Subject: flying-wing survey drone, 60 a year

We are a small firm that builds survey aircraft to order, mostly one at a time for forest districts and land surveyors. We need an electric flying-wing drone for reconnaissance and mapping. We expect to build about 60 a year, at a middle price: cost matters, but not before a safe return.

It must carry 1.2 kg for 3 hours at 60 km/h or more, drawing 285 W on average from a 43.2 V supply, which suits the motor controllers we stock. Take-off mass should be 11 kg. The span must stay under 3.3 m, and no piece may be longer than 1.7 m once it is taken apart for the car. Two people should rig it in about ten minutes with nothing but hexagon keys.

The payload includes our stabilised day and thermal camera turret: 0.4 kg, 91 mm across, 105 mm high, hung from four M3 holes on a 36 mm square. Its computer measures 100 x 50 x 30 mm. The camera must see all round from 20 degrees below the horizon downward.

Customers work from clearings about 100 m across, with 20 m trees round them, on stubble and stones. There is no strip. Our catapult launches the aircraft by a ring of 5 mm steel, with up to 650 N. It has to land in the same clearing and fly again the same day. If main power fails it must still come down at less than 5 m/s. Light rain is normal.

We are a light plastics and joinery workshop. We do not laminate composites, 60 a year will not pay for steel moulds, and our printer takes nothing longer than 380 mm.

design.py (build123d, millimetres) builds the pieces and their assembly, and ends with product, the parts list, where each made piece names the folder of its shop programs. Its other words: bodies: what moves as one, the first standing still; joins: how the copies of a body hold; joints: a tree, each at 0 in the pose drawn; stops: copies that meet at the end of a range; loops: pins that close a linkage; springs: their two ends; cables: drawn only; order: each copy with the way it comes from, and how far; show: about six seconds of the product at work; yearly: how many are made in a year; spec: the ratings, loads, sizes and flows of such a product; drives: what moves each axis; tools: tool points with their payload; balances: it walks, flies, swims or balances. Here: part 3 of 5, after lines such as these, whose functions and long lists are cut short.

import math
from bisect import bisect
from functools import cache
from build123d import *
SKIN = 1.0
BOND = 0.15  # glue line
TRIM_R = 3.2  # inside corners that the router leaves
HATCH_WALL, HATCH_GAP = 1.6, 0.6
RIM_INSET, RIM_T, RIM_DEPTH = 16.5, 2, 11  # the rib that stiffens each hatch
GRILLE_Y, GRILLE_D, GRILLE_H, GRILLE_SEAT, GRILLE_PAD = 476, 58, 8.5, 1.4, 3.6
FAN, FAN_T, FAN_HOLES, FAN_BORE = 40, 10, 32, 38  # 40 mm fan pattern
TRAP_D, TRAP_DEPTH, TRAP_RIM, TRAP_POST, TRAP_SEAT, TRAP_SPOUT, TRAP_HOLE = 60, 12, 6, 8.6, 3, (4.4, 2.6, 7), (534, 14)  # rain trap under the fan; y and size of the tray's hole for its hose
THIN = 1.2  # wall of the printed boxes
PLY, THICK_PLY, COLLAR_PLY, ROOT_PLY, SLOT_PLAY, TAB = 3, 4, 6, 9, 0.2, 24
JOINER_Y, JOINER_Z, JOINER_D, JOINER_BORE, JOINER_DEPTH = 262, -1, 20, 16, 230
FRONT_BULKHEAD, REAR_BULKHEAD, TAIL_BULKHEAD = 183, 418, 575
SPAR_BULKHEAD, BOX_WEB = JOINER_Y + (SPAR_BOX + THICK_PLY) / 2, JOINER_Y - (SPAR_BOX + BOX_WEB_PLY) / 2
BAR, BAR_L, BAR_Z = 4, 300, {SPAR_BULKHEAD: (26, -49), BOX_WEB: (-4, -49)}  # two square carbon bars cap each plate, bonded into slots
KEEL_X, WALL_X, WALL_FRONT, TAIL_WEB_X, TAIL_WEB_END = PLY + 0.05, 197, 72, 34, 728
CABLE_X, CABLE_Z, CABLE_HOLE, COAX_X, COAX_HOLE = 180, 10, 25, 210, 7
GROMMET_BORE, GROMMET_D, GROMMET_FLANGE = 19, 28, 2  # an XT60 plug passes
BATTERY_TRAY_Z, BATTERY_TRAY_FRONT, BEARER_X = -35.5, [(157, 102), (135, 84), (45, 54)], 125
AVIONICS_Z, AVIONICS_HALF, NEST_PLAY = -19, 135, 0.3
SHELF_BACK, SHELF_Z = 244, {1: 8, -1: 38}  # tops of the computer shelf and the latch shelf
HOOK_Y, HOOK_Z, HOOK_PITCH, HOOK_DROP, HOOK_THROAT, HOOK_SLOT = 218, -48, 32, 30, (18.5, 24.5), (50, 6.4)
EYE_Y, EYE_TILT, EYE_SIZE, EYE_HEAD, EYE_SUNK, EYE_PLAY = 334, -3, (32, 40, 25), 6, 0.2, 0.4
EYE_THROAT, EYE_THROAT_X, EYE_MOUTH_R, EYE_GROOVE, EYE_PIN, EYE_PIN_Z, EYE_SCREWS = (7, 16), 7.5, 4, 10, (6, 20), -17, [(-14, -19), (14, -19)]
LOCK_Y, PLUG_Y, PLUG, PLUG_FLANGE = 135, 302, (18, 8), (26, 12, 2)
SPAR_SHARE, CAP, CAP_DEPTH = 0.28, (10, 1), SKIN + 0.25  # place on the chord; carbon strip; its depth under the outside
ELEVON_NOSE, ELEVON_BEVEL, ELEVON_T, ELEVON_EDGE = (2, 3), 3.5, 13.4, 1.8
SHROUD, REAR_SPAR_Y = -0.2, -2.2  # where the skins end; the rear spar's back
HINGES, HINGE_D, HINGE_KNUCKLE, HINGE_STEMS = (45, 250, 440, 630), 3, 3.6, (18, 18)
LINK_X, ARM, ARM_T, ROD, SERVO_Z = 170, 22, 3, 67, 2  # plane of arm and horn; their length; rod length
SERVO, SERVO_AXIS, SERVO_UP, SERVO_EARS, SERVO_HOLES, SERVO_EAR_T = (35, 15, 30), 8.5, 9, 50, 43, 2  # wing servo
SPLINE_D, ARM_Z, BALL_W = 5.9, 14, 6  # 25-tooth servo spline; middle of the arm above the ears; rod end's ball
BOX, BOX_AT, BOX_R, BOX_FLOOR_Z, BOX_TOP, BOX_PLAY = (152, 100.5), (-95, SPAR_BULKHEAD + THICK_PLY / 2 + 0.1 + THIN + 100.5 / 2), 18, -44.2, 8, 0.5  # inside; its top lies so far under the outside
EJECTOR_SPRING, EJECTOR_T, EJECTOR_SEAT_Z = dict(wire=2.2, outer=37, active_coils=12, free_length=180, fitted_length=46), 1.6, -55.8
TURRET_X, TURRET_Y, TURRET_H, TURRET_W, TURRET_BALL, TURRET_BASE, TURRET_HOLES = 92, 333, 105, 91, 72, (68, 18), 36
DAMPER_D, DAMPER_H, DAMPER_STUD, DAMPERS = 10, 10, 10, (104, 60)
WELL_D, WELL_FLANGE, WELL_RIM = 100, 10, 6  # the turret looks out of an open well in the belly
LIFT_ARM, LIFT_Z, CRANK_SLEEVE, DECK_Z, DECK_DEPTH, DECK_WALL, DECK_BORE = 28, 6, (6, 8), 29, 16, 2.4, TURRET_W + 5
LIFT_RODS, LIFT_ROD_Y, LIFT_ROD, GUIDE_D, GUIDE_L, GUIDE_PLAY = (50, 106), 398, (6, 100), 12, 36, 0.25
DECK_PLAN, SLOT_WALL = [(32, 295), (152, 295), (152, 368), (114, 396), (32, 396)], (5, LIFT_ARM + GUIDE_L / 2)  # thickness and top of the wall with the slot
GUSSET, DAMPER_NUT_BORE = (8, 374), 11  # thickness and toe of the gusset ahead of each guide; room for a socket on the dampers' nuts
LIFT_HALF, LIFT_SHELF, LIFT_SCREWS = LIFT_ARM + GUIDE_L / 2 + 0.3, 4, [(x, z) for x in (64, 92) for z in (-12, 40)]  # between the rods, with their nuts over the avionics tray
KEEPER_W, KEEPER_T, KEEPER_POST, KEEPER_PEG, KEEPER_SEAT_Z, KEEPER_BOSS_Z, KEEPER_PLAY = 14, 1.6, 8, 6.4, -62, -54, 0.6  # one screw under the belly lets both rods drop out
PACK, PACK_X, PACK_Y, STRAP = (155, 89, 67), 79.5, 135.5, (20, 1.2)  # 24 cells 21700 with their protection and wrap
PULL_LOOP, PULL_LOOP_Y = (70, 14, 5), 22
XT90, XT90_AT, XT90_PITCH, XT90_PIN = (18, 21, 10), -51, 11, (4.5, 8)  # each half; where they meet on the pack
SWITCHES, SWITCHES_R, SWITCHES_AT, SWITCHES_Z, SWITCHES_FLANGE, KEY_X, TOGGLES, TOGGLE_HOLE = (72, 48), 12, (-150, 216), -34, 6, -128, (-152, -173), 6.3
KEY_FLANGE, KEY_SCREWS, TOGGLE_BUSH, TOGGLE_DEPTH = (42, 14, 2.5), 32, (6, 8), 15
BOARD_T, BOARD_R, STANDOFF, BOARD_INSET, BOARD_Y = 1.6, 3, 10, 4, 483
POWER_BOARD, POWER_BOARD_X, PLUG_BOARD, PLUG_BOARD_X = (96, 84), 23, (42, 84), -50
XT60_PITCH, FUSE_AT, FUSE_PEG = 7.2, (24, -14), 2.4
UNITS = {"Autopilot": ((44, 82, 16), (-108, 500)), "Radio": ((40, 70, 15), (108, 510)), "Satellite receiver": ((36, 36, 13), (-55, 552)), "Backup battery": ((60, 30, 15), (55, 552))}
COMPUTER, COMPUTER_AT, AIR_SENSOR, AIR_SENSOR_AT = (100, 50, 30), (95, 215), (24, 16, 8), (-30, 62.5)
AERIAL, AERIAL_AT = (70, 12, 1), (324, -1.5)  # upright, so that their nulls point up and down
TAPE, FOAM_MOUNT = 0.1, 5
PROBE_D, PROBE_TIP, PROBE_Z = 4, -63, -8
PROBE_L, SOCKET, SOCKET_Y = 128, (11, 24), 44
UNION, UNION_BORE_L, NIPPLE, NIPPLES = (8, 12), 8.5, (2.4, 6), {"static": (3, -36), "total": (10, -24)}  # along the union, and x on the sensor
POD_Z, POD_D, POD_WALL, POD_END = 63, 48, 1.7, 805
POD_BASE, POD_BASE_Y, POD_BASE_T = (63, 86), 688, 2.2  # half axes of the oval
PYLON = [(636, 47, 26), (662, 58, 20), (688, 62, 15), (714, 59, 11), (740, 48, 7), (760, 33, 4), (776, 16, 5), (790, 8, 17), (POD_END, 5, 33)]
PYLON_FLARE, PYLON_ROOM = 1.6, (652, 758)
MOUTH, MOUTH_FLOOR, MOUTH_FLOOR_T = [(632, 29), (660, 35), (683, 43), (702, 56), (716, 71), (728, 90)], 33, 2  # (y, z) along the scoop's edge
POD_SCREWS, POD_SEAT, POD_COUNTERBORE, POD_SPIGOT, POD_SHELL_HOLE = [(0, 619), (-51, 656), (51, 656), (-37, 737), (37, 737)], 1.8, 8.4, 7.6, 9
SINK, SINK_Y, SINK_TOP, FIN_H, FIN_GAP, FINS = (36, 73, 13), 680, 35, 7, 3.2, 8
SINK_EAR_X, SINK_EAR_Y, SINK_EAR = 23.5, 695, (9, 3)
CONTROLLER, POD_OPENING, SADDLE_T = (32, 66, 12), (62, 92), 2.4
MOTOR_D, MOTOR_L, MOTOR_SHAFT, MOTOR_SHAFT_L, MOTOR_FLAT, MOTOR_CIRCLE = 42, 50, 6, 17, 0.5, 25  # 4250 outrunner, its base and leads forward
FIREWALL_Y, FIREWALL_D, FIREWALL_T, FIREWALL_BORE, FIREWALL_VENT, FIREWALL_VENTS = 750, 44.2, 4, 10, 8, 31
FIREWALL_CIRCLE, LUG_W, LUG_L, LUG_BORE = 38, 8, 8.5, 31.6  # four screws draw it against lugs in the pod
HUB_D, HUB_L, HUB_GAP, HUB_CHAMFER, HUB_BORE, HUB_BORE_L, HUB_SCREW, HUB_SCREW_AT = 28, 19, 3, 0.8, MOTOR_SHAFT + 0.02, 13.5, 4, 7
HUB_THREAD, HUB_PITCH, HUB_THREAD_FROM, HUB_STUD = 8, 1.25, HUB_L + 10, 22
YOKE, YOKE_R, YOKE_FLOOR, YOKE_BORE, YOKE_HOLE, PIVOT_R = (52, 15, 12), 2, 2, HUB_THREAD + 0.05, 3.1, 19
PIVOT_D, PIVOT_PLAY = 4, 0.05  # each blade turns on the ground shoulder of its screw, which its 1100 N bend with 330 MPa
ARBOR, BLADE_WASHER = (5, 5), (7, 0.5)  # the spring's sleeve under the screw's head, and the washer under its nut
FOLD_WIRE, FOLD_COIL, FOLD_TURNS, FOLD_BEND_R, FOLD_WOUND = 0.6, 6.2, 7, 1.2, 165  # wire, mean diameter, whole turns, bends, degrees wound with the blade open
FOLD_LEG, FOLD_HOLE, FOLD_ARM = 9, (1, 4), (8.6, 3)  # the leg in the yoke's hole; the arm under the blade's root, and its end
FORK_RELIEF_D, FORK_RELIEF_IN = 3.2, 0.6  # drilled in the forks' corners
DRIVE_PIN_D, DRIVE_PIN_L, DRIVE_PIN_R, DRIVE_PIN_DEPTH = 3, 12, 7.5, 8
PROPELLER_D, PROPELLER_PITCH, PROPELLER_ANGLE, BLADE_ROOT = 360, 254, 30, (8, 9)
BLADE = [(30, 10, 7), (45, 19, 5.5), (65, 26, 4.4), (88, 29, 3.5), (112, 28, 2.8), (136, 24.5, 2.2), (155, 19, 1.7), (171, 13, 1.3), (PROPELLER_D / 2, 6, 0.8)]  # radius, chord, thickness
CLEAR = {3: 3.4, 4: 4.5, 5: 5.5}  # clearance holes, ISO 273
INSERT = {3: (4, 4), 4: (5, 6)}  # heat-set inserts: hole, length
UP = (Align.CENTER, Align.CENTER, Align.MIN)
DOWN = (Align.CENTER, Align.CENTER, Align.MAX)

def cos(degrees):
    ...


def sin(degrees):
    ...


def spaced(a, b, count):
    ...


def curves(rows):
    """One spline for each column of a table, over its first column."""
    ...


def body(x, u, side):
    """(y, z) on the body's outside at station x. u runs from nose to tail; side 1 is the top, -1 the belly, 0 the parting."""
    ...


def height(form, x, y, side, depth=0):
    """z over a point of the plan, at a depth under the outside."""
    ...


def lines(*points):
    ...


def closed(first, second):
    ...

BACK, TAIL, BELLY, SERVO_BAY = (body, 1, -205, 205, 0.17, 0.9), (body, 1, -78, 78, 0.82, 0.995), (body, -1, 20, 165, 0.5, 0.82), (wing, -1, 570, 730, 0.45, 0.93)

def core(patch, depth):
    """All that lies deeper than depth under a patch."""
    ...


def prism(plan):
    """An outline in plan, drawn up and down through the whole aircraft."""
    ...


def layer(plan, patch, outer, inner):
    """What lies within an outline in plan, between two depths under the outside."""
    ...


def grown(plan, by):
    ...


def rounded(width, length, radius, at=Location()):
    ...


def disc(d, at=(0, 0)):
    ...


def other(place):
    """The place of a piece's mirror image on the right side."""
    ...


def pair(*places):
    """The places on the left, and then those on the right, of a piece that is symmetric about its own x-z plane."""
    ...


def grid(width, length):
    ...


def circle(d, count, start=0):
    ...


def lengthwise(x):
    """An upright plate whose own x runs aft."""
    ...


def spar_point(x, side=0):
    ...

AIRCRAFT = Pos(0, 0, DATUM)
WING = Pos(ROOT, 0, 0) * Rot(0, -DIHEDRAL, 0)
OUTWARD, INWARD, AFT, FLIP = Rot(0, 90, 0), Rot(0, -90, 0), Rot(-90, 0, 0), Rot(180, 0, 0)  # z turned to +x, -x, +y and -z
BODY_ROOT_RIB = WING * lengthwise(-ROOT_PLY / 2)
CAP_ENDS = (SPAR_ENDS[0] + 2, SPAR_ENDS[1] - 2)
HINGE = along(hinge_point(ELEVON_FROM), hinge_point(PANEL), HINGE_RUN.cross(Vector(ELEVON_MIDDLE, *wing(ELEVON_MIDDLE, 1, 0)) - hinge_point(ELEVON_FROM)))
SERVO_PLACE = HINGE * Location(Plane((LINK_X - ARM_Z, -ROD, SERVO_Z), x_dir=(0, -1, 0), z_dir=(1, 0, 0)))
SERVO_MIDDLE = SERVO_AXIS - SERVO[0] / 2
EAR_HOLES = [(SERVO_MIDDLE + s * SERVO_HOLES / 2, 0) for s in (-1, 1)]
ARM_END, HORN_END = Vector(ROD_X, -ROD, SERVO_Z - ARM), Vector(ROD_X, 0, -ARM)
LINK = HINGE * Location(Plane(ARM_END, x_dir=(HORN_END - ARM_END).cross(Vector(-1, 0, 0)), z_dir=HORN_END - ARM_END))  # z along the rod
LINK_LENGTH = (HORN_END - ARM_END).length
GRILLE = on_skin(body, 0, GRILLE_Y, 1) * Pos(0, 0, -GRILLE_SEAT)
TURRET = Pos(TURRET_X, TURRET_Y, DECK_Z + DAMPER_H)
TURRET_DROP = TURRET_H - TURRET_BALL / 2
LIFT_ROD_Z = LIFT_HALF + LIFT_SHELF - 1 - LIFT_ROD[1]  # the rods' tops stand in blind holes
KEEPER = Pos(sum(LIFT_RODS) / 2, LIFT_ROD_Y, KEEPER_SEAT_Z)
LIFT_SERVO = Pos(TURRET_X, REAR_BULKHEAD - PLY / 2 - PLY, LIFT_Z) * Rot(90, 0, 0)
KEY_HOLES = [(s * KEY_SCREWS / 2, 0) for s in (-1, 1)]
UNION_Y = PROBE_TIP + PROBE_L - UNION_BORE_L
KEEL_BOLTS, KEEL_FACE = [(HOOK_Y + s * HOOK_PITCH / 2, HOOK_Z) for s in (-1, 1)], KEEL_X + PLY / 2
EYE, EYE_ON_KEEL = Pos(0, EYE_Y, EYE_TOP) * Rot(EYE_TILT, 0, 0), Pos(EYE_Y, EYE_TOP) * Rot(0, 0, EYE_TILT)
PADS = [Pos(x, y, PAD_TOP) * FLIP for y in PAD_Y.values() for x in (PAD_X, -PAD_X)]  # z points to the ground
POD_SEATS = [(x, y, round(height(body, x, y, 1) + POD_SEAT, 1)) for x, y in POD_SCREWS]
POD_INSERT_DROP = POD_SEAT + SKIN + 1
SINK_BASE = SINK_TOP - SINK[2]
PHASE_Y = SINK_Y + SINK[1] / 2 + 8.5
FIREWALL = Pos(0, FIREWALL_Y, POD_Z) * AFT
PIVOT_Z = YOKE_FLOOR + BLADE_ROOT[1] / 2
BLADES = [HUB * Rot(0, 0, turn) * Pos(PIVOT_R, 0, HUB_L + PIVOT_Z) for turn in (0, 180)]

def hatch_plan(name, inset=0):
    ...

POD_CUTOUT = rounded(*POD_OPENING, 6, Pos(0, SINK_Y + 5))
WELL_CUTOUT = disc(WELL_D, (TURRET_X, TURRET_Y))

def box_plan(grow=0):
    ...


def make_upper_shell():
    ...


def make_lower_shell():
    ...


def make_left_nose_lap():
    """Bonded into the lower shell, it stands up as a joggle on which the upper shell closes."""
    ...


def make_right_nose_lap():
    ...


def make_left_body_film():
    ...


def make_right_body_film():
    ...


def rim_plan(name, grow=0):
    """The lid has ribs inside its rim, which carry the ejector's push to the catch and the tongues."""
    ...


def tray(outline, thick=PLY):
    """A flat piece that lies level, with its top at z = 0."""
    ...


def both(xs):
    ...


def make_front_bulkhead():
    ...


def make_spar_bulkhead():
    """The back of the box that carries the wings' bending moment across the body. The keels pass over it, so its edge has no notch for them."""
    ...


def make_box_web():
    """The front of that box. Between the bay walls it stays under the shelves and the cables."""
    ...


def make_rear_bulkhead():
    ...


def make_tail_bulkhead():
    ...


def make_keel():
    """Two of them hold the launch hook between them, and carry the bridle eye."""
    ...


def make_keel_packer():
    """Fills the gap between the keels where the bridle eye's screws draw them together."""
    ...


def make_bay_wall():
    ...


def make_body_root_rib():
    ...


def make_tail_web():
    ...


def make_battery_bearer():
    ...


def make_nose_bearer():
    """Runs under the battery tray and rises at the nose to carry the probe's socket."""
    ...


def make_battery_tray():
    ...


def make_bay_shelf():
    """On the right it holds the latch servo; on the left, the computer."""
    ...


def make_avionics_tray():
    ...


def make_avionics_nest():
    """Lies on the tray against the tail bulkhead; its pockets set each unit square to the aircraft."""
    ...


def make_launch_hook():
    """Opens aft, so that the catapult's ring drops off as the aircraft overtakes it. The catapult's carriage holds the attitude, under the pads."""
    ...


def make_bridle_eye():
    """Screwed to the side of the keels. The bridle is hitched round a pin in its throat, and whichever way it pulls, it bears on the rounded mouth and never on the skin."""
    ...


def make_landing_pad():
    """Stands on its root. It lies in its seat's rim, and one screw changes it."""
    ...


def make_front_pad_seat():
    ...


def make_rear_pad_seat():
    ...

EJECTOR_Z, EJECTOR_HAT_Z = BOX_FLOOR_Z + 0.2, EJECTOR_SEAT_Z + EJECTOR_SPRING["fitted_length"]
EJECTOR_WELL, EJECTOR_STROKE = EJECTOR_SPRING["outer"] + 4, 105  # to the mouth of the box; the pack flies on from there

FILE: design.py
# ================================================================ motor pod and propeller
def pylon(start, end, wall=0):
    """The motor tube and its fairing as one body; with wall, the room inside it."""
    width, foot = curves(PYLON)
    sections = []
    for y in spaced(start, end, 14):
        r = POD_D / 2 - wall
        half = [(r * sin(a), POD_Z + r * cos(a)) for a in spaced(0, 90, 5)]
        half += [(r + (width(y) - wall - POD_D / 2) * t**PYLON_FLARE, POD_Z - t * (POD_Z - foot(y) + wall)) for t in spaced(0.2, 1, 5)]
        points = [(-x, y, z) for x, z in half[:0:-1]] + [(x, y, z) for x, z in half]
        sections.append(Wire([Edge.make_spline(points, parameters=list(range(len(points)))), *lines(points[-1], points[0])]))
    return Solid.make_loft(sections)


def pod_plan(less=0):
    return Face(Wire.make_ellipse(POD_BASE[1] - less, POD_BASE[0] - less)).moved(Pos(0, POD_BASE_Y) * Rot(0, 0, 90))

def make_motor_pod():
    with BuildPart() as room:  # the air's way over the heat sink to the motor, and the hollow under its floor
        add(pylon(*PYLON_ROOM, POD_WALL + 0.3))
        with Locations((0, POD_BASE_Y, MOUTH_FLOOR)):
            Box(200, 200, MOUTH_FLOOR_T, align=DOWN, mode=Mode.SUBTRACT)
        with Locations((0, SINK_EAR_Y, MOUTH_FLOOR - 1)):
            Box(2 * SINK_EAR_X + 16, 22, MOUTH_FLOOR, align=DOWN, mode=Mode.SUBTRACT)
        with Locations(*POD_SCREWS[1:]):
            Cylinder(POD_COUNTERBORE / 2 + 2, 2 * POD_Z, mode=Mode.SUBTRACT)
        with BuildSketch(Plane(FIREWALL)):  # four lugs; the lower two stand on the floor
            for turn in (45, 135):
                Rectangle(2 * POD_D, LUG_W, rotation=turn)
            with Locations(*[(x, POD_D / 2 + 10) for x in both([POD_D / 2 + 10])]):
                Rectangle(POD_D, POD_D)
            Circle(LUG_BORE / 2, mode=Mode.SUBTRACT)
        extrude(amount=-LUG_L, mode=Mode.SUBTRACT)
    with BuildPart() as pod:
        add(pylon(PYLON[0][0], POD_END))
        with BuildSketch(Plane.YZ):  # the scoop
            with BuildLine():
                Spline(*MOUTH)
                Polyline(MOUTH[-1], (TAIL_BULKHEAD, MOUTH[-1][1]), (TAIL_BULKHEAD, MOUTH[0][1]), MOUTH[0])
            make_face()
        extrude(amount=POD_BASE[0] + 5, both=True, mode=Mode.SUBTRACT)
        add(room.part, mode=Mode.SUBTRACT)
        add(prism(pod_plan()) & core(TAIL, -POD_BASE_T))
        add(core(TAIL, -0.05), mode=Mode.SUBTRACT)
        add([Solid.make_cylinder(POD_SPIGOT / 2, 8).moved(Pos(*at) * FLIP) - core(TAIL, SKIN + BOND) for at in POD_SEATS])  # through the skin onto the saddle
        with Locations(FIREWALL):
            Cylinder(POD_D / 2 - POD_WALL, POD_END - FIREWALL_Y + 1, align=UP, mode=Mode.SUBTRACT)
            with Locations(*circle(FIREWALL_CIRCLE, 4, 45)):
                Cylinder(CLEAR[3] / 2, LUG_L, align=DOWN, mode=Mode.SUBTRACT)
        with Locations((0, SINK_Y, 0)):  # the heat sink's window and the seat of its ears
            Box(SINK[0] + 0.5, SINK[1] + 0.5, 2 * SINK_TOP + 10, mode=Mode.SUBTRACT)
        with Locations((0, SINK_EAR_Y, SINK_BASE + SINK_EAR[1])):
            Box(2 * SINK_EAR_X + SINK_EAR[0] + 1, SINK_EAR[0] + 8, 20, align=DOWN, mode=Mode.SUBTRACT)
            with GridLocations(2 * SINK_EAR_X, 0, 2, 1):
                Cylinder(INSERT[3][0] / 2, INSERT[3][1] + 2, align=UP, mode=Mode.SUBTRACT)
        with Locations((0, PHASE_Y, 0)):  # the phase wires come up here
            Box(15, 18, 2 * SINK_TOP, mode=Mode.SUBTRACT)
        with Locations(*POD_SEATS):
            Cylinder(POD_COUNTERBORE / 2, 30, align=UP, mode=Mode.SUBTRACT)
            Cylinder(CLEAR[4] / 2, 10, align=DOWN, mode=Mode.SUBTRACT)
    return pod.part


def make_pod_saddle():
    """Bonded under the skin and onto the tail webs; the pod is screwed to it."""
    with BuildPart() as saddle:
        add(layer(pod_plan(1), TAIL, SKIN + BOND, SKIN + BOND + SADDLE_T))
        add(prism(POD_CUTOUT), mode=Mode.SUBTRACT)
        with Locations(*[(x, y, z - POD_INSERT_DROP - 0.8) for x, y, z in POD_SEATS]):
            Cylinder(5, INSERT[4][1] + 0.7, align=DOWN)
        with Locations(*POD_SEATS):
            Cylinder(INSERT[4][0] / 2, 30, mode=Mode.SUBTRACT)
    return saddle.part


FIN_PITCH = (SINK[0] + FIN_GAP) / FINS


def heat_sink_plan():
    with BuildSketch() as plan:
        Rectangle(*SINK[:2])
        with Locations((0, SINK_EAR_Y - SINK_Y)):
            SlotCenterToCenter(2 * SINK_EAR_X, SINK_EAR[0])
        fillet([v for v in plan.vertices() if abs(abs(v.X) - SINK[0] / 2) < 0.01 and abs(v.Y) < SINK[1] / 2 - 1], TRIM_R)
    return plan.face()


def make_heat_sink():
    with BuildPart() as sink:
        extrude(heat_sink_plan(), SINK_EAR[1], (0, 0, 1))
        Box(*SINK, align=UP)
        with Locations((0, 0, SINK[2])), GridLocations(FIN_PITCH, 0, FINS - 1, 1):
            Box(FIN_GAP, SINK[1], FIN_H, align=DOWN, mode=Mode.SUBTRACT)
        with Locations((0, SINK_EAR_Y - SINK_Y)), GridLocations(2 * SINK_EAR_X, 0, 2, 1):
            Hole(CLEAR[3] / 2)
    return sink.part


def firewall_blank():
    """The motor's leads pass through its lowest vent."""
    with BuildPart() as blank:
        Cylinder(FIREWALL_D / 2, FIREWALL_T, align=UP)
        Hole(FIREWALL_BORE / 2)
        with Locations(*circle(FIREWALL_VENTS, 4)):
            Hole(FIREWALL_VENT / 2)
    return blank.part


def make_firewall():
    with BuildPart() as firewall:
        add(firewall_blank())
        with Locations(*circle(MOTOR_CIRCLE, 4, 45)):  # 25 mm motor pattern
            Hole(CLEAR[3] / 2)
        with Locations(*circle(FIREWALL_CIRCLE, 4, 45)):
            Hole(1.5)  # tapped M3
    return firewall.part


def make_propeller_hub():
    with BuildPart() as hub:
        Cylinder(HUB_D / 2, HUB_L, align=UP)
        Cylinder(HUB_THREAD / 2, HUB_L + HUB_STUD, align=UP)
        chamfer([e for e in hub.edges().filter_by(GeomType.CIRCLE) if e.radius > HUB_THREAD or e.center().Z > HUB_L + 1], HUB_CHAMFER)
        with Locations(FLIP):
            CounterSinkHole(HUB_BORE / 2, HUB_BORE / 2 + 0.4, HUB_BORE_L, 90)
        with Locations(Pos(0, 0, HUB_SCREW_AT) * AFT):
            Cylinder(HUB_SCREW / 2, HUB_D, align=UP, mode=Mode.SUBTRACT)  # tapped for the set screw on the shaft's flat
        with Locations((DRIVE_PIN_R, 0, HUB_L)):
            Cylinder((DRIVE_PIN_D - 0.02) / 2, DRIVE_PIN_DEPTH, align=DOWN, mode=Mode.SUBTRACT)
    return hub.part


FORK_W = BLADE_ROOT[0] + 0.2
FORK_END = PIVOT_R - BLADE_ROOT[1] / 2 - 0.1  # the slot's flat end, on which the folded blade lies
FORK_RELIEFS = grid(2 * (FORK_END + FORK_RELIEF_IN), FORK_W - 2 * FORK_RELIEF_IN)
SPRING_HOLES = [Rot(0, 0, turn) * Pos(PIVOT_R - FOLD_LEG, -YOKE[1] / 2, PIVOT_Z + (FOLD_COIL + FOLD_WIRE - FOLD_HOLE[0]) / 2) * Rot(90, 0, 0) for turn in (0, 180)]


def make_propeller_yoke():
    """The floors of its forks stop the blades when they are open."""
    length, width, thick = YOKE
    with BuildPart() as yoke:
        with BuildSketch():
            RectangleRounded(length, width, YOKE_R)
        extrude(amount=thick)
        with BuildSketch(Plane.XY.offset(YOKE_FLOOR)):
            with PolarLocations(FORK_END + 10, 2):
                Rectangle(20, FORK_W)
            with Locations(*FORK_RELIEFS):
                Circle(FORK_RELIEF_D / 2)
        extrude(amount=thick, mode=Mode.SUBTRACT)
        Hole(YOKE_BORE / 2)
        with Locations((DRIVE_PIN_R, 0)):
            Hole(YOKE_HOLE / 2)
        with Locations(*[Pos(x, 0, PIVOT_Z) * AFT for x in both([PIVOT_R])]):
            Hole((PIVOT_D + PIVOT_PLAY) / 2)
        with Locations(*SPRING_HOLES):
            Cylinder(FOLD_HOLE[0] / 2, FOLD_HOLE[1], align=DOWN, mode=Mode.SUBTRACT)
    return yoke.part


def fold_spring_legs():
    """In the blade's frame: from the tip in the yoke to the coil, and from the coil to the tip under the blade."""
    radius, arm = FOLD_COIL / 2, Vector(FOLD_ARM[0], 0, -(BLADE_ROOT[1] + FOLD_WIRE) / 2)
    past_top = 90 - math.degrees(math.atan2(arm.Z, arm.X) + math.acos(radius / arm.length))
    inner = -(YOKE[1] + FOLD_WIRE) / 2 - 0.05
    outer = inner - FOLD_WIRE * (FOLD_TURNS + past_top / 360)
    return ([Vector(-FOLD_LEG, FOLD_HOLE[1] - 1 - YOKE[1] / 2, radius), Vector(-FOLD_LEG, outer, radius), Vector(0, outer, radius)],
            [Vector(radius * sin(past_top), inner, radius * cos(past_top)), arm + (0, inner, 0), arm + (0, FOLD_ARM[1], 0)])


def make_fold_spring():
    """As it sits with the blade open, wound tighter."""
    fixed, moving = fold_spring_legs()
    with BuildPart() as spring:
        with Locations(Pos(0, (fixed[-1].Y + moving[0].Y) / 2, 0) * AFT):
            Cylinder((FOLD_COIL + FOLD_WIRE) / 2 + 0.02, moving[0].Y - fixed[-1].Y + FOLD_WIRE + 0.04)
            Hole((FOLD_COIL - FOLD_WIRE) / 2 - 0.02)
        for leg in (fixed, moving):
            with BuildLine() as path:
                FilletPolyline(*leg, radius=FOLD_BEND_R)
            with BuildSketch(Plane(leg[0], z_dir=leg[1] - leg[0])):
                Circle(FOLD_WIRE / 2)
            sweep(path=path.line)
    return spring.part


# ================================================================ payload and boards
def make_payload_plate():
    with BuildSketch() as outline:
        RectangleRounded(DAMPERS[0] + 14, DAMPERS[1] + 14, 7)
        with GridLocations(*DAMPERS, 2, 2):
            Circle(CLEAR[4] / 2, mode=Mode.SUBTRACT)
        with GridLocations(TURRET_HOLES, TURRET_HOLES, 2, 2):
            Circle(CLEAR[3] / 2, mode=Mode.SUBTRACT)
        Circle(9, mode=Mode.SUBTRACT)  # the turret's plug
    return tray(outline.sketch)


def make_well_collar():
    """Stiffens the edge of the turret's well, and keeps the bilge water from it."""
    with BuildPart() as collar:
        add(layer(grown(WELL_CUTOUT, WELL_FLANGE) - WELL_CUTOUT, BELLY, SKIN + BOND, SKIN + BOND + THIN))
        add(layer(grown(WELL_CUTOUT, THIN) - WELL_CUTOUT, BELLY, SKIN + BOND + THIN / 2, SKIN + WELL_RIM))
        split(bisect_by=Plane.XZ.offset(-SPAR_BULKHEAD - THICK_PLY), keep=Keep.BOTTOM)
    return collar.part


def make_lift_frame():
    """Screwed to the rear bulkhead. It holds the servo by two inserts, and the two rods, which slide in from under the belly."""
    back, width = REAR_BULKHEAD - PLY / 2, LIFT_RODS[1] - LIFT_RODS[0] + GUIDE_D + 2
    middle, depth, rib = sum(LIFT_RODS) / 2, back - LIFT_ROD_Y + GUIDE_D / 2, back - LIFT_ROD_Y - GUIDE_D / 2 - 1
    with BuildPart() as frame:
        with Locations((middle, back - depth / 2)):
            Box(width, depth, 2 * (LIFT_HALF + LIFT_SHELF))
        fillet(frame.edges().filter_by(Axis.Z).group_by(Axis.Y)[0], GUIDE_D / 2)
        for across, behind in ((width, rib), (width - 4, PLY)):
            with Locations((middle, back - behind - depth / 2)):
                Box(across, depth, 2 * LIFT_HALF, mode=Mode.SUBTRACT)
        with Locations(*[(x, LIFT_ROD_Y, LIFT_ROD_Z) for x in LIFT_RODS]):
            Cylinder((LIFT_ROD[0] + SLOT_PLAY) / 2, LIFT_ROD[1], align=UP, mode=Mode.SUBTRACT)
        with Locations((middle, LIFT_ROD_Y, KEEPER_BOSS_Z)):
            Cylinder(KEEPER_POST / 2 + 0.5, -LIFT_HALF - KEEPER_BOSS_Z, align=UP)
            Cylinder(INSERT[3][0] / 2, -LIFT_HALF - KEEPER_BOSS_Z, align=UP, mode=Mode.SUBTRACT)
        with Locations(LIFT_SERVO):
            with Locations(*EAR_HOLES):
                Cylinder(KEEPER_POST / 2, 2 * PLY, align=DOWN)
                Hole(INSERT[3][0] / 2, 2 * PLY)
            with Locations((SERVO_MIDDLE, 0)):
                Box(SERVO[0] + 0.5, SERVO[1] + 0.5, 5 * PLY, mode=Mode.SUBTRACT)
            with Locations(*[(x - TURRET_X, z - LIFT_Z) for x, z in LIFT_SCREWS]):
                Cylinder(CLEAR[3] / 2, 3 * PLY, mode=Mode.SUBTRACT)
    return frame.part


def make_rod_keeper():
    """Lies under the belly and closes its three holes. Its post is screwed against the lift frame, and the rods stand on its pegs."""
    with BuildPart() as keeper:
        add(layer(rounded(LIFT_RODS[1] - LIFT_RODS[0] + KEEPER_W, KEEPER_W, KEEPER_W / 2 - 0.05, Pos(KEEPER.position.X, LIFT_ROD_Y)), BELLY, -KEEPER_T - 0.1, -0.1))
        for x in LIFT_RODS:
            foot = height(body, x, LIFT_ROD_Y, -1) - KEEPER_T / 2
            with Locations((x, LIFT_ROD_Y, foot)):
                Cylinder(KEEPER_PEG / 2, LIFT_ROD_Z - 0.1 - foot, align=UP)
        with Locations(KEEPER):
            Cylinder(KEEPER_POST / 2, KEEPER_BOSS_Z - KEEPER_SEAT_Z, align=UP)
            Hole(CLEAR[3] / 2)
    return keeper.part


def make_lift_carriage():
    """Carries the turret's dampers, slides on the two rods, and hangs by its slot on the crank's sleeve.
    Behind the turret's axis the deck is solid and braced to the guides, so that it does not twist in a landing."""
    (thick, top), back = SLOT_WALL, DECK_PLAN[-1][1]
    with BuildSketch() as plan:
        Polygon(*DECK_PLAN, align=None)
        add(disc(DECK_BORE + 2 * DECK_WALL, (TURRET_X, TURRET_Y)))
    with BuildSketch() as pockets:
        add(Face(Wire.make_polygon(DECK_PLAN).offset_2d(-DECK_WALL)))
        add(disc(DECK_BORE + 2 * DECK_WALL, (TURRET_X, TURRET_Y)), mode=Mode.SUBTRACT)
        split(bisect_by=Plane.XZ.offset(-TURRET_Y), keep=Keep.TOP)
    with BuildPart() as carriage:
        extrude(plan.sketch.moved(Pos(0, 0, DECK_Z)), DECK_DEPTH, (0, 0, -1))
        extrude(pockets.sketch.moved(Pos(0, 0, DECK_Z - PLY)), DECK_DEPTH, (0, 0, -1), mode=Mode.SUBTRACT)
        with Locations((sum(LIFT_RODS) / 2, back - thick / 2, DECK_Z - DECK_DEPTH)):
            Box(LIFT_RODS[1] - LIFT_RODS[0], thick, top - DECK_Z + DECK_DEPTH, align=UP)
        with BuildSketch(*[Plane.YZ.offset(x) for x in LIFT_RODS]):
            Polygon((GUSSET[1], DECK_Z), (LIFT_ROD_Y, DECK_Z), (LIFT_ROD_Y, top), (back - thick, top), align=None)
        extrude(amount=GUSSET[0] / 2, both=True)
        with Locations(*[(x, LIFT_ROD_Y, LIFT_ARM) for x in LIFT_RODS]):
            Cylinder(GUIDE_D / 2, GUIDE_L)
            Hole((LIFT_ROD[0] + GUIDE_PLAY) / 2)
        with BuildSketch(Plane.XZ.offset(-back)):
            with Locations((TURRET_X - LIFT_ARM / 2, LIFT_Z + LIFT_ARM)):
                SlotCenterToCenter(LIFT_ARM + 2, CRANK_SLEEVE[0] + 0.2)
        extrude(amount=thick, mode=Mode.SUBTRACT)
        with Locations((TURRET_X, TURRET_Y, DECK_Z)):
            Hole(DECK_BORE / 2)
            with GridLocations(*DAMPERS, 2, 2):
                Hole(CLEAR[4] / 2)
                with Locations((0, 0, -PLY)):
                    Cylinder(DAMPER_NUT_BORE / 2, DECK_DEPTH, align=DOWN, mode=Mode.SUBTRACT)
    return carriage.part


def make_autopilot_mount():
    """A foam frame that keeps the motor's vibration from the gyros."""
    width, length, _ = UNITS["Autopilot"][0]
    with BuildPart() as mount:
        with BuildSketch():
            RectangleRounded(width - 4, length - 4, 3)
            RectangleRounded(width - 22, length - 26, 3, mode=Mode.SUBTRACT)
        extrude(amount=FOAM_MOUNT)
    return mount.part


def board(size, pegs=()):
    with BuildPart() as bare:
        with BuildSketch():
            RectangleRounded(*size, BOARD_R)
            with GridLocations(*(v - 2 * BOARD_INSET for v in size), 2, 2):
                Circle(1.6, mode=Mode.SUBTRACT)
            for at in pegs:
                with Locations(at):
                    Circle(FUSE_PEG / 2, mode=Mode.SUBTRACT)
        extrude(amount=BOARD_T)
    return bare.part


def make_power_board():
    return board(POWER_BOARD, [FUSE_AT])


def make_connector_board():
    return board(PLUG_BOARD)


# ================================================================ bought parts
def cylinder(d, length, bore=0, align=UP):
    with BuildPart() as part:
        Cylinder(d / 2, length, align=align)
        if bore:
            Hole(bore / 2)
    return part.part


def case(size, radius=2):
    """A unit in its housing, standing on z = 0."""
    with BuildPart() as part:
        Box(*size, align=UP)
        fillet(part.edges().filter_by(Axis.Z), radius)
    return part.part


@cache
def screw(kind, d, length):
    """ISO 4762 cap, ISO 7380 button, ISO 10642 countersunk, ISO 4026 set and pan-head tapping screws."""
    r = d / 2
    head = {"cap": {3: (2.75, 3), 4: (3.5, 4)}, "button": {3: (2.85, 1.65), 4: (3.8, 2.2)}, "tapping": {2.9: (2.8, 2.4)}}.get(kind, {}).get(d)
    if kind == "countersunk":
        top, rim = 0, [(r, -0.62 * d), (1.12 * d, 0)]
    elif kind == "set":
        top, rim = 0, [(r, 0)]
    else:
        wide, top = head
        rim = [(r, 0), (wide, 0), *([(wide, 0.9 * top), (0.9 * wide, top)] if kind == "cap" else [(wide, 0.2 * top), (0.85 * wide, 0.65 * top), (0.5 * wide, top)])]
    with BuildPart() as part:
        with BuildSketch(Plane.XZ):
            Polygon((0, -length), (0.8 * r, -length), (r, 0.2 * r - length), *rim, (0, top), align=None)
        revolve(axis=Axis.Z)
        with BuildSketch(Plane.XY.offset(top)):
            RegularPolygon({"cap": 0.4, "set": 0.25}.get(kind, 0.32) * d, 6, major_radius=False)
        extrude(amount=-0.38 * d, mode=Mode.SUBTRACT)
    return part.part


def hexagon(flats, length, bore):
    with BuildPart() as part:
        with BuildSketch():
            RegularPolygon(flats / 2, 6, major_radius=False)
            Circle(bore / 2, mode=Mode.SUBTRACT)
        extrude(amount=length)
    return part.part


@cache
def lock_nut(d):
    flats, body_h, whole = {3: (5.5, 2.4, 4), 4: (7, 3.2, 5), 8: (13, 6.8, 9.2)}[d]  # ISO 10511
    with BuildPart() as nut:
        add(hexagon(flats, body_h, d))
        Cylinder(flats / 2 - 0.2, whole, align=UP)
        Hole(d / 2)
    return nut.part


@cache
def insert(d):
    return cylinder(*INSERT[d], d, DOWN)


def dowel(d, length):
    with BuildPart() as pin:
        Cylinder(d / 2, length, align=UP)
        chamfer(pin.edges().filter_by(GeomType.CIRCLE), d / 10)
    return pin.part


SHOULDER_SCREW = dict(thread=3, length=7, neck=(2.2, 1.5), head=(7, 3), socket=(2, 1.5))  # M3 under a shoulder of 4


def make_blade_screw():
    """A shoulder screw; the shoulder's end lies on z = 0."""
    (d, length, neck, head, socket), shoulder = SHOULDER_SCREW.values(), YOKE[1] + ARBOR[1]
    with BuildPart() as part:
        with Locations((0, 0, shoulder)):
            Cylinder(head[0] / 2, head[1], align=UP)
        Cylinder(PIVOT_D / 2, shoulder, align=UP)
        Cylinder(neck[0] / 2, neck[1], align=DOWN)
        with Locations((0, 0, -neck[1])):
            Cylinder(d / 2, length - neck[1], align=DOWN)
        ends = part.edges().group_by(Axis.Z)
        chamfer(ends[0] + ends[-1], 0.3)
        with BuildSketch(Plane.XY.offset(shoulder + head[1])):
            RegularPolygon(socket[0] / 2, 6, major_radius=False)
        extrude(amount=-socket[1], mode=Mode.SUBTRACT)
    return part.part


def make_spar_bar():
    with BuildPart() as bar:
        Box(BAR_L, BAR, BAR)
    return bar.part


def make_joiner():
    with BuildPart() as tube:
        add(cylinder(JOINER_D, 2 * JOINER_DEPTH, JOINER_BORE))
        chamfer([e for e in tube.edges().filter_by(GeomType.CIRCLE) if e.radius > JOINER_BORE / 2 + 1], 0.8)
    return tube.part


def make_spar_cap():
    with BuildPart() as strip:
        Box((spar_point(CAP_ENDS[1]) - spar_point(CAP_ENDS[0])).length, *CAP, align=(Align.MIN, Align.CENTER, Align.CENTER))
    return strip.part


def make_root_plug(male):
    """The two halves of the blind-mate plug at the wing root; z points out of the rib's mating face."""
    with BuildPart() as plug:
        Box(PLUG[1], PLUG[0], ROOT_PLY + 8, align=DOWN)
        with Locations((0, 0, -ROOT_PLY - 0.05)):
            Box(PLUG_FLANGE[1], PLUG_FLANGE[0], PLUG_FLANGE[2], align=DOWN)
        with GridLocations(0, 4, 1, 3):
            if male:
                Cylinder(0.75, 6, align=UP)
            else:
                Hole(0.8, 7)
    return plug.part


def make_hinge_fork():
    """The hinge's axis is y."""
    with BuildPart() as fork:
        with BuildSketch(Plane.XZ):
            Circle(HINGE_KNUCKLE / 2)
            Rectangle(-REAR_SPAR_Y, HINGE_D, align=(Align.MAX, Align.CENTER))
        extrude(amount=HINGE_KNUCKLE / 2, both=True)
        Box(HINGE_KNUCKLE + 0.2, 1.5, 5, mode=Mode.SUBTRACT)
        with Locations(AFT):
            Cylinder(0.6, HINGE_KNUCKLE)
        with Locations(Pos(REAR_SPAR_Y + 0.1, 0, 0) * INWARD):
            Cylinder(HINGE_D / 2 - 0.01, HINGE_STEMS[0] + REAR_SPAR_Y, align=UP)
    return fork.part


def make_hinge_tongue():
    with BuildPart() as tongue:
        with BuildSketch(Plane.XZ):
            Circle(HINGE_KNUCKLE / 2 - 0.1)
            Rectangle(3, 2, align=(Align.MIN, Align.CENTER))
            Circle(0.63, mode=Mode.SUBTRACT)
        extrude(amount=0.7, both=True)
        with Locations(Pos(ELEVON_NOSE[0], 0, 0) * OUTWARD):
            Cylinder(HINGE_D / 2, HINGE_STEMS[1], align=UP)
    return tongue.part


def make_servo_case():
    with BuildPart() as servo:
        with Locations((SERVO_MIDDLE, 0, SERVO_UP)):
            Box(*SERVO, align=DOWN)
        fillet(servo.edges().filter_by(Axis.Z), 1)
        with BuildSketch():
            with Locations((SERVO_MIDDLE, 0)):
                RectangleRounded(SERVO_EARS, SERVO[1] - 1, 2)
            with Locations(*EAR_HOLES):
                Circle(1.6, mode=Mode.SUBTRACT)
        extrude(amount=SERVO_EAR_T)
        with Locations((0, 0, SERVO_UP)):
            Cylinder(5.5, 1.5, align=UP)
            Cylinder(SPLINE_D / 2 + 0.03, 8, mode=Mode.SUBTRACT)
    return servo.part


def make_servo_output(arm=ARM):
    """The spline, its aluminium arm and the screw that holds the two together."""
    with BuildPart() as output:
        with Locations((0, 0, SERVO_UP - 3.95)):
            Cylinder(SPLINE_D / 2, ARM_Z - SERVO_UP + 7, align=UP)
        with Locations((0, 0, SERVO_UP + 1.8)):
            Cylinder(4.8, ARM_Z - SERVO_UP - 1.8, align=UP)
        with BuildSketch(Plane.XY.offset(ARM_Z)):
            Circle(4.8)
            with Locations((arm / 2, 0)):
                SlotCenterToCenter(arm, 7)
            with Locations((arm, 0)):
                Circle(1.5, mode=Mode.SUBTRACT)
        extrude(amount=ARM_T / 2, both=True)
    return output.part


def make_lift_servo_output():
    return make_servo_output(LIFT_ARM)


ROD_END = dict(head=12, eye=4.5, ball=7.94, reach=21, thread=10, neck=6.5)  # female rod end M3


def make_rod_end():
    head, eye, ball, reach, thread, neck = ROD_END.values()
    with BuildPart() as end:
        with Locations(AFT):
            Cylinder(head / 2, eye)
        with Locations((0, 0, -reach)):
            Cylinder(neck / 2, reach - 5, align=UP)
            add(hexagon(7, 3, 3))
            Cylinder(1.5, thread, align=UP, mode=Mode.SUBTRACT)
        Sphere(ball / 2 + 0.03, mode=Mode.SUBTRACT)
    return end.part


def make_rod_ball():
    with BuildPart() as ball:
        Sphere(ROD_END["ball"] / 2)
        Box(10, BALL_W, 10, mode=Mode.INTERSECT)
        with Locations(AFT):
            Cylinder(1.5, BALL_W, mode=Mode.SUBTRACT)
    return ball.part


def make_motor_stator():
    """The mounting face lies on z = 0, and the leads leave through it, away from the bell."""
    *vents, lead_out = circle(FIREWALL_VENTS, 4, 180)
    with BuildPart() as stator:
        Cylinder(MOTOR_D / 2 - 0.5, 6, align=UP)
        Cylinder(7, 10, align=UP)
        with Locations((0, 0, 10)):
            Cylinder(17.5, 30, align=UP)
        with Locations(lead_out):  # a rubber sleeve
            Cylinder(FIREWALL_VENT / 2 - 0.1, FIREWALL_T + 1, align=DOWN)
        Hole(MOTOR_SHAFT / 2 + 0.02)
        with Locations(*circle(MOTOR_CIRCLE, 4, 45)):
            Cylinder(1.5, 6, align=UP, mode=Mode.SUBTRACT)
        with Locations(*vents):
            Cylinder(FIREWALL_VENT / 2, 6, align=UP, mode=Mode.SUBTRACT)
    return stator.part


def make_motor_rotor():
    with BuildPart() as rotor:
        with Locations((0, 0, 7)):
            Cylinder(MOTOR_D / 2, MOTOR_L - 7, align=UP)
            Cylinder(17.9, MOTOR_L - 12, align=UP, mode=Mode.SUBTRACT)
        with Locations(*circle(24, 6)):
            Hole(4.5)
        Cylinder(MOTOR_SHAFT / 2, MOTOR_L + MOTOR_SHAFT_L, align=UP)
        with Locations((0, 0, MOTOR_L)):
            Cylinder(5.5, MOTOR_L - 40.05, align=DOWN)
        with Locations((0, MOTOR_SHAFT / 2 - MOTOR_FLAT, MOTOR_L + MOTOR_SHAFT_L)):
            Box(MOTOR_SHAFT, 2, 12, align=(Align.CENTER, Align.MIN, Align.MAX), mode=Mode.SUBTRACT)
    return rotor.part


def blade_section(r, chord, thick):
    """x is the radius and z points aft; the blade leads toward +y."""
    pitch = math.degrees(math.atan(PROPELLER_PITCH / (2 * math.pi * r))) * min((r - BLADE[0][0]) / 28, 1)
    sides = []
    for side, share in ((-1, 0.75), (1, 0.25)):
        points = [(chord * (0.42 - u * u), side * (0.15 + thick * share * 2.6 * u * (1 - u * u)) + thick / 4) for u in spaced(0, 1, 7)]
        sides.append(Edge.make_spline([(r - PIVOT_R, a * cos(pitch) + b * sin(pitch), b * cos(pitch) - a * sin(pitch)) for a, b in points], parameters=list(range(7))))
    return closed(*sides)


def make_blade():
    width, depth = BLADE_ROOT
    chord, thick = curves(BLADE)
    with BuildPart() as blade:
        add(Solid.make_loft([blade_section(r, chord(r), thick(r)) for r in spaced(BLADE[0][0], BLADE[-1][0], 12)]))
        with BuildSketch(Plane.XZ):
            Circle(depth / 2)
            Polygon((0, -depth / 2), (9, -depth / 2), (18, -1), (18, 1), (9, depth / 2), (0, depth / 2), align=None)
            Circle((PIVOT_D + PIVOT_PLAY) / 2, mode=Mode.SUBTRACT)
        extrude(amount=width / 2, both=True)
    return blade.part


def make_turret_base():
    with BuildPart() as base:
        Cylinder(TURRET_BASE[0] / 2, TURRET_BASE[1], align=DOWN)
        with GridLocations(TURRET_HOLES, TURRET_HOLES, 2, 2):
            Hole(1.5, 7)
        with Locations((0, 0, -TURRET_BASE[1])):  # the pan bearing's seat
            Cylinder(10.03, 8, align=UP, mode=Mode.SUBTRACT)
        with Locations((0, 0, -TURRET_BASE[1] + 5)):
            Cylinder(13, 3.1, align=UP, mode=Mode.SUBTRACT)
    return base.part


def make_turret_yoke():
    top, inner = -TURRET_BASE[1] - 0.1, TURRET_BALL / 2 - 5.9
    with BuildPart() as yoke:
        with BuildSketch(Plane.YZ):
            with Locations((0, (top - 10 - TURRET_DROP) / 2)):
                Trapezoid(34, TURRET_DROP + top - 10, 98)
            with Locations((0, -TURRET_DROP)):
                Circle(17)
        extrude(amount=TURRET_W / 2, both=True)
        with Locations((0, 0, top - 10)):
            Box(2 * inner, TURRET_W, TURRET_H, align=DOWN, mode=Mode.SUBTRACT)
        with Locations((0, 0, top)):
            Cylinder(TURRET_BASE[0] / 2, 11, align=DOWN)
            Cylinder(10, 8, align=UP)
        with Locations((0, 0, top + 5.15)):
            Cylinder(12.9, 3, align=UP)
        Cylinder(TURRET_W / 2 - 0.1, 2 * TURRET_H, mode=Mode.INTERSECT)
        with Locations(Pos(0, 0, -TURRET_DROP) * OUTWARD):
            Cylinder(6.03, 2 * inner + 12, mode=Mode.SUBTRACT)
    return yoke.part


def make_turret_ball():
    """It looks straight down, through a day lens and a thermal lens."""
    with BuildPart() as ball:
        Sphere(TURRET_BALL / 2)
        Box(TURRET_BALL - 12, TURRET_BALL, TURRET_BALL, mode=Mode.INTERSECT)
        with Locations(OUTWARD):
            Cylinder(6, TURRET_BALL - 1)
        for x, d in ((-11, 22), (13, 16)):
            with Locations((x, 0, 10 - TURRET_BALL / 2)):
                Cylinder(d / 2, 12, align=DOWN, mode=Mode.SUBTRACT)
    return ball.part


RUBBER_BUFFER_D = DAMPER_D  # diameter
RUBBER_BUFFER_H = DAMPER_H  # height over the plates, without studs
RUBBER_BUFFER_THREAD = 4  # thread, major diameter
RUBBER_BUFFER_PLATE = 1  # thickness of the plates
RUBBER_BUFFER_LOW_STUD = [DAMPER_STUD]  # stud below the lower plate, none in kind C
RUBBER_BUFFER_LOW_NUT = []  # depth of the tapped hole in the lower plate, none in kinds A and B
RUBBER_BUFFER_TOP_STUD = [DAMPER_STUD]  # stud above the upper plate, none in kinds B and C
RUBBER_BUFFER_TOP_NUT = []  # depth of the tapped hole in the upper plate, none in kind A


def rubber_buffer_helper(studs, nuts):
    low = (Align.CENTER, Align.CENTER, Align.MIN)
    with BuildPart() as plate:
        Cylinder(RUBBER_BUFFER_D / 2 - 0.3, RUBBER_BUFFER_PLATE, align=low)
        for length in studs:
            with Locations((0, 0, -length)):
                Cylinder(RUBBER_BUFFER_THREAD / 2, length + 0.1, align=low)
            chamfer(plate.faces().sort_by(Axis.Z)[0].edges(), 0.12 * RUBBER_BUFFER_THREAD)
        for depth in nuts:  # a closed bush, riveted in the plate and buried in the rubber
            Cylinder(0.78 * RUBBER_BUFFER_THREAD, depth + 1, align=low)
            Cylinder(RUBBER_BUFFER_THREAD / 2, depth, align=low, mode=Mode.SUBTRACT)
    return plate.part


def make_rubber_buffer_lower_plate():
    return rubber_buffer_helper(RUBBER_BUFFER_LOW_STUD, RUBBER_BUFFER_LOW_NUT)


def make_rubber_buffer_rubber_body():
    with BuildPart() as rubber:
        with Locations((0, 0, RUBBER_BUFFER_H / 2)):
            Cylinder(RUBBER_BUFFER_D / 2, RUBBER_BUFFER_H - 2 * RUBBER_BUFFER_PLATE)
        for depth in RUBBER_BUFFER_LOW_NUT:
            Cylinder(0.78 * RUBBER_BUFFER_THREAD + 0.02, 2 * depth + 2.04, mode=Mode.SUBTRACT)
        for depth in RUBBER_BUFFER_TOP_NUT:
            with Locations((0, 0, RUBBER_BUFFER_H)):
                Cylinder(0.78 * RUBBER_BUFFER_THREAD + 0.02, 2 * depth + 2.04, mode=Mode.SUBTRACT)
    return rubber.part


def make_rubber_buffer_upper_plate():
    with BuildPart() as plate:
        with Locations(Location((0, 0, RUBBER_BUFFER_H), (180, 0, 0))):
            add(rubber_buffer_helper(RUBBER_BUFFER_TOP_STUD, RUBBER_BUFFER_TOP_NUT))
    return plate.part


HEXAGON_STANDOFF_M = 3  # thread, major diameter
HEXAGON_STANDOFF_L = STANDOFF  # length
HEXAGON_STANDOFF_AF = 5.5  # width across flats
HEXAGON_STANDOFF_DEPTH = 5.0  # thread depth from each end; half of L where it runs right through


def make_hexagon_standoff_standoff():
    up = (Align.CENTER, Align.CENTER, Align.MIN)
    with BuildPart() as standoff:
        Cylinder(0.59 * HEXAGON_STANDOFF_AF, HEXAGON_STANDOFF_L, align=up)
        chamfer(standoff.edges().filter_by(GeomType.CIRCLE), 0.08 * HEXAGON_STANDOFF_AF)  # turned ends, which cut the hexagon's corners
        with BuildSketch():
            RegularPolygon(HEXAGON_STANDOFF_AF / 2, 6, major_radius=False, rotation=30)
        extrude(amount=HEXAGON_STANDOFF_L, mode=Mode.INTERSECT)
        with Locations((0, 0, 0), (0, 0, HEXAGON_STANDOFF_L - HEXAGON_STANDOFF_DEPTH)):
            Cylinder(HEXAGON_STANDOFF_M / 2, HEXAGON_STANDOFF_DEPTH, align=up, mode=Mode.SUBTRACT)  # threads, at their major diameter
    return standoff.part


def make_fan():
    with BuildPart() as fan:
        add(case((FAN, FAN, FAN_T), 3))
        Hole(FAN_BORE / 2)
        with GridLocations(FAN_HOLES, FAN_HOLES, 2, 2):
            Hole(CLEAR[3] / 2)
        Cylinder(9, FAN_T - 1, align=UP)
        Box(FAN - 1, 2.5, 1.2, align=UP)
        with PolarLocations(13, 7), Locations(Pos(0, 0, 5.5) * Rot(35, 0, 0)):
            Box(10, 8, 0.8)
    return fan.part


def make_strap():
    with BuildPart() as strap:
        with BuildSketch(Plane.YZ):
            with Locations((0, (PACK[2] - PLY) / 2)):
                RectangleRounded(PACK[1] + 2 * STRAP[1], PACK[2] + PLY + 2 * STRAP[1], STRAP[1])
                Rectangle(PACK[1], PACK[2] + PLY, mode=Mode.SUBTRACT)
        extrude(amount=STRAP[0] / 2, both=True)
    return strap.part


def make_parachute():
    """In the body's frame. It fills the box, between the ejector plate and the lid's ribs."""
    with BuildPart() as bag:
        extrude(box_plan(-BOX_PLAY).moved(Pos(0, 0, EJECTOR_Z + EJECTOR_T)), -EJECTOR_Z, (0, 0, 1))
        add(prism(box_plan(-BOX_PLAY)) & core(BACK, RIM_DEPTH))
        bulges = (hatch_plan("parachute", RIM_INSET + RIM_T + 4) & box_plan(-BOX_PLAY)) - rim_plan("parachute", 1)
        add([prism(bulge) & core(BACK, HATCH_WALL + 0.5) for bulge in bulges.faces()])
        with Locations((*BOX_AT, EJECTOR_HAT_Z + EJECTOR_T)):
            Cylinder(EJECTOR_WELL / 2 + EJECTOR_T + 0.5, EJECTOR_SPRING["fitted_length"], align=DOWN, mode=Mode.SUBTRACT)
    return bag.part

XT90_PINS = [Pos(0, s * XT90_PITCH / 2, XT90[2] / 2) * INWARD for s in (1, -1)]
PACK_SOCKET = Pos(XT90_AT, 0, PACK[2])


def make_battery_pack():
    with BuildPart() as pack:
        add(case(PACK, 6))
        with Locations((0, 0, PACK[2])), GridLocations(0, 2 * PULL_LOOP_Y, 1, 2):  # two pull loops, of webbing that runs round the cells
            Box(*PULL_LOOP, align=UP)
            Box(PULL_LOOP[0] - 2 * STRAP[1], PULL_LOOP[1], PULL_LOOP[2] - STRAP[1], align=UP, mode=Mode.SUBTRACT)
        with Locations(PACK_SOCKET):
            Box(*XT90, align=(Align.MAX, Align.CENTER, Align.MIN))
            with Locations(*XT90_PINS):
                Cylinder(XT90_PIN[0] / 2, XT90_PIN[1] + 1, align=UP, mode=Mode.SUBTRACT)
    return pack.part


def make_battery_plug():
    with BuildPart() as plug:
        with Locations((0, 0, 0.2)):
            Box(XT90[0], XT90[1], XT90[2] - 0.2, align=(Align.MIN, Align.CENTER, Align.MIN))
        with Locations(*XT90_PINS):
            Cylinder(XT90_PIN[0] / 2, XT90_PIN[1], align=UP)
    return plug.part


def make_key_socket():
    """XT90; its flange lies on z = 0."""
    with BuildPart() as shell:
        add(case(KEY_FLANGE))
        Box(XT90[1], XT90[2], XT90[0] - KEY_FLANGE[2], align=DOWN)
        with Locations(*KEY_HOLES):
            Hole(CLEAR[3] / 2)
        with Locations((0, 0, KEY_FLANGE[2])), GridLocations(XT90_PITCH, 0, 2, 1):
            Cylinder(XT90_PIN[0] / 2, XT90_PIN[1] + 1, align=DOWN, mode=Mode.SUBTRACT)
    return shell.part


def make_loop_key():
    """An XT90-S plug whose two poles are bridged; the bridge is its grip."""
    with BuildPart() as key:
        with Locations(Pos(0, 0, XT90[0]) * AFT):
            Torus(XT90_PITCH / 2, 2)
        Box(XT90[1], XT90[2], XT90[0], align=UP)
        with GridLocations(XT90_PITCH, 0, 2, 1):
            Cylinder(XT90_PIN[0] / 2, XT90_PIN[1], align=DOWN)
    return key.part


def make_toggle():
    """The panel's face lies on z = 0, and the lever stands in its lock."""
    with BuildPart() as toggle:
        with Locations((0, 0, -PLY)):
            Box(13, 8, 10, align=DOWN)
            Box(10, 0.8, TOGGLE_DEPTH, align=DOWN)
            Cylinder(TOGGLE_BUSH[0] / 2, TOGGLE_BUSH[1], align=UP)
        Cylinder(1.5, 15, align=UP)
    return toggle.part


def make_grommet(panel_t):
    with BuildPart() as grommet:
        with Locations(*[(0, 0, s * (panel_t + GROMMET_FLANGE) / 2) for s in (1, -1)]):
            Cylinder(GROMMET_D / 2, GROMMET_FLANGE)
        fillet(grommet.edges().filter_by(GeomType.CIRCLE), 0.4 * GROMMET_FLANGE)
        Cylinder(CABLE_HOLE / 2, panel_t)
        Hole(GROMMET_BORE / 2)
    return grommet.part


def make_probe():
    """Total pressure takes the middle bore; static pressure takes a passage beside it, from one side hole to the other."""
    static = (30, PROBE_L - UNION_BORE_L + NIPPLES["static"][0])
    with BuildPart() as probe:
        Cylinder(PROBE_D / 2, PROBE_L, align=UP)
        fillet(probe.faces().sort_by(Axis.Z)[0].edge(), 1.2)
        Hole(0.6)
        with Locations((-1.3, 0, sum(static) / 2)):
            Cylinder(0.4, static[1] - static[0] + 2, mode=Mode.SUBTRACT)
        with Locations(*[Pos(-1.3, 0, z) * INWARD for z in static]):
            Cylinder(0.35, 2, align=UP, mode=Mode.SUBTRACT)
    return probe.part


def make_probe_union():
    """Pushed on the probe's end; two O-rings in it part the pressures."""
    with BuildPart() as union:
        Cylinder(UNION[0] / 2, UNION[1], align=UP)
        ports = [Pos(0, 0, z) * INWARD for z, _ in NIPPLES.values()]
        with Locations(*ports):
            Cylinder(NIPPLE[0] / 2, UNION[0] / 2 + NIPPLE[1], align=UP)
            Cylinder(0.6, UNION[0] / 2 + NIPPLE[1], align=UP, mode=Mode.SUBTRACT)
        Cylinder(PROBE_D / 2, UNION_BORE_L, align=UP, mode=Mode.SUBTRACT)
        Cylinder(1, UNION[1] - 1, align=UP, mode=Mode.SUBTRACT)
    return union.part


def make_airspeed_sensor():
    with BuildPart() as sensor:
        add(case(AIR_SENSOR))
        with Locations(*[(x - AIR_SENSOR_AT[0], UNION_Y + y - AIR_SENSOR_AT[1], AIR_SENSOR[2]) for y, x in NIPPLES.values()]):
            Cylinder(NIPPLE[0] / 2, NIPPLE[1], align=UP)
            Cylinder(0.6, NIPPLE[1], align=UP, mode=Mode.SUBTRACT)
    return sensor.part


# ================================================================ assembly
def left(*places):
    return [AIRCRAFT * place for place in places]


def wings(*places):
    """Places in the left wing's frame, on both wings."""
    return left(*pair(*[WING * place for place in places]))


SIDEWAYS = Rot(0, 0, 90)
RIGHT_WING = other(WING)
HINGE_PLACES = [HINGE * Pos(x, 0, 0) * SIDEWAYS for x in HINGES]
SERVO_ARM = SERVO_PLACE * Rot(0, 0, 90)
LINK_ENDS = [LINK * FLIP, LINK * Pos(0, 0, LINK_LENGTH)]
LINK_PINS = [HINGE * Pos(*end) * Pos(BALL_W / 2, 0, 0) * OUTWARD for end in (ARM_END, HORN_END)]
PUSHROD = 40
DAMPER_PLACES = [TURRET * Pos(x, y, -DAMPER_H) for x, y in grid(*DAMPERS)]
LIFT_BOLTS = [LIFT_SERVO * Pos(x - TURRET_X, z - LIFT_Z) for x, z in LIFT_SCREWS]
LIFT_INSERTS = [*[LIFT_SERVO * Pos(*at) for at in EAR_HOLES], KEEPER * Pos(0, 0, KEEPER_BOSS_Z - KEEPER_SEAT_Z) * FLIP]
SINK_SCREWS = [Pos(x, SINK_EAR_Y, SINK_BASE) * FLIP for x in both([SINK_EAR_X])]
SOCKET_TOP = Pos(0, SOCKET_Y + SOCKET[1] / 2 - 4, PROBE_Z + SOCKET[0] / 2 + 3)
PACKS = [Pos(PACK_X, PACK_Y, BATTERY_TRAY_Z), Pos(-PACK_X, PACK_Y, BATTERY_TRAY_Z) * Rot(0, 0, 180)]
FAN_PLACE = GRILLE * Pos(0, 0, -GRILLE_PAD - FAN_T)
PIVOTS = [blade * Rot(90, 0, 0) for blade in BLADES]
AERIALS = [Pos(s * (WALL_X + PLY / 2 + TAPE), *AERIAL_AT) * Rot(0, s * 90, 0) for s in (1, -1)]
TRAP = FAN_PLACE * Pos(0, 0, -TRAP_SEAT)
TOGGLE_PLACES = [Pos(x, SWITCHES_AT[1], SWITCHES_Z) * FLIP * SIDEWAYS for x in TOGGLES]


def unit(name, lift=TAPE):
    size, at = UNITS[name]
    return AIRCRAFT * Pos(*at, AVIONICS_Z + lift) * case(size)


def ducts(*ys):
    return left(*[Pos(x, y, CABLE_Z) * AFT for y in ys for x in both([CABLE_X])])


def copies(part, places):
    return [place * part for place in places]


if __name__ == "__main__":
    assembly = Compound(children=[
        AIRCRAFT * make_lower_shell(),  # Lower shell-1
        AIRCRAFT * make_upper_shell(),  # Upper shell-1
        AIRCRAFT * make_left_nose_lap(),  # Left nose lap-1
        AIRCRAFT * make_right_nose_lap(),  # Right nose lap-1
        AIRCRAFT * make_left_body_film(),  # Left body film-1
        AIRCRAFT * make_right_body_film(),  # Right body film-1
        AIRCRAFT * Pos(0, FRONT_BULKHEAD) * make_front_bulkhead(),  # Front bulkhead-1
        AIRCRAFT * Pos(0, SPAR_BULKHEAD) * make_spar_bulkhead(),  # Spar bulkhead-1
        AIRCRAFT * Pos(0, BOX_WEB) * make_box_web(),  # Box web-1
        *copies(make_spar_bar(), left(*[Pos(0, y, z) for y, levels in BAR_Z.items() for z in levels])),  # Spar bar
        AIRCRAFT * Pos(0, REAR_BULKHEAD) * make_rear_bulkhead(),  # Rear bulkhead-1
        AIRCRAFT * Pos(0, TAIL_BULKHEAD) * make_tail_bulkhead(),  # Tail bulkhead-1
        *copies(make_keel(), left(*pair(lengthwise(KEEL_X)))),  # Keel
        *copies(make_bay_wall(), left(*pair(lengthwise(WALL_X)))),  # Bay wall
        *copies(make_body_root_rib(), left(*pair(BODY_ROOT_RIB))),  # Body root rib
        *copies(make_tail_web(), left(*pair(lengthwise(TAIL_WEB_X)))),  # Tail web
        *copies(make_battery_bearer(), left(*pair(lengthwise(BEARER_X)))),  # Battery bearer
        AIRCRAFT * lengthwise(0) * make_nose_bearer(),  # Nose bearer-1
        AIRCRAFT * Pos(0, 0, BATTERY_TRAY_Z) * make_battery_tray(),  # Battery tray-1
        *copies(make_bay_shelf(), left(Pos(0, 0, SHELF_Z[1]), Pos(0, 0, SHELF_Z[-1] - PLY) * Rot(0, 180, 0))),  # Bay shelf
        AIRCRAFT * Pos(0, 0, AVIONICS_Z) * make_avionics_tray(),  # Avionics tray-1
        AIRCRAFT * Pos(0, 0, AVIONICS_Z + PLY) * make_avionics_nest(),  # Avionics nest-1
        AIRCRAFT * Pos(0, HOOK_Y, HOOK_Z) * SIDEWAYS * make_launch_hook(),  # Launch hook-1
        *copies(screw("button", 4, 16), left(*[Pos(-KEEL_FACE, *at) * INWARD for at in KEEL_BOLTS])),  # Keel bolt
        *copies(lock_nut(4), left(*[Pos(KEEL_FACE, *at) * OUTWARD for at in KEEL_BOLTS])),  # Keel nut
        AIRCRAFT * EYE * SIDEWAYS * make_keel_packer(),  # Keel packer-1
        AIRCRAFT * EYE * make_bridle_eye(),  # Bridle eye-1
        *copies(screw("button", 4, 20), left(*[EYE * Pos(-KEEL_FACE, *at) * INWARD for at in EYE_SCREWS])),  # Eye screw, thread lock
        AIRCRAFT * EYE * Pos(EYE_SIZE[0] / 2, 0, EYE_PIN_Z) * INWARD * dowel(*EYE_PIN),  # Bridle pin-1
        AIRCRAFT * make_front_pad_seat(),  # Front pad seat-1
        AIRCRAFT * make_rear_pad_seat(),  # Rear pad seat-1
        *copies(make_landing_pad(), left(*PADS)),  # Landing pad
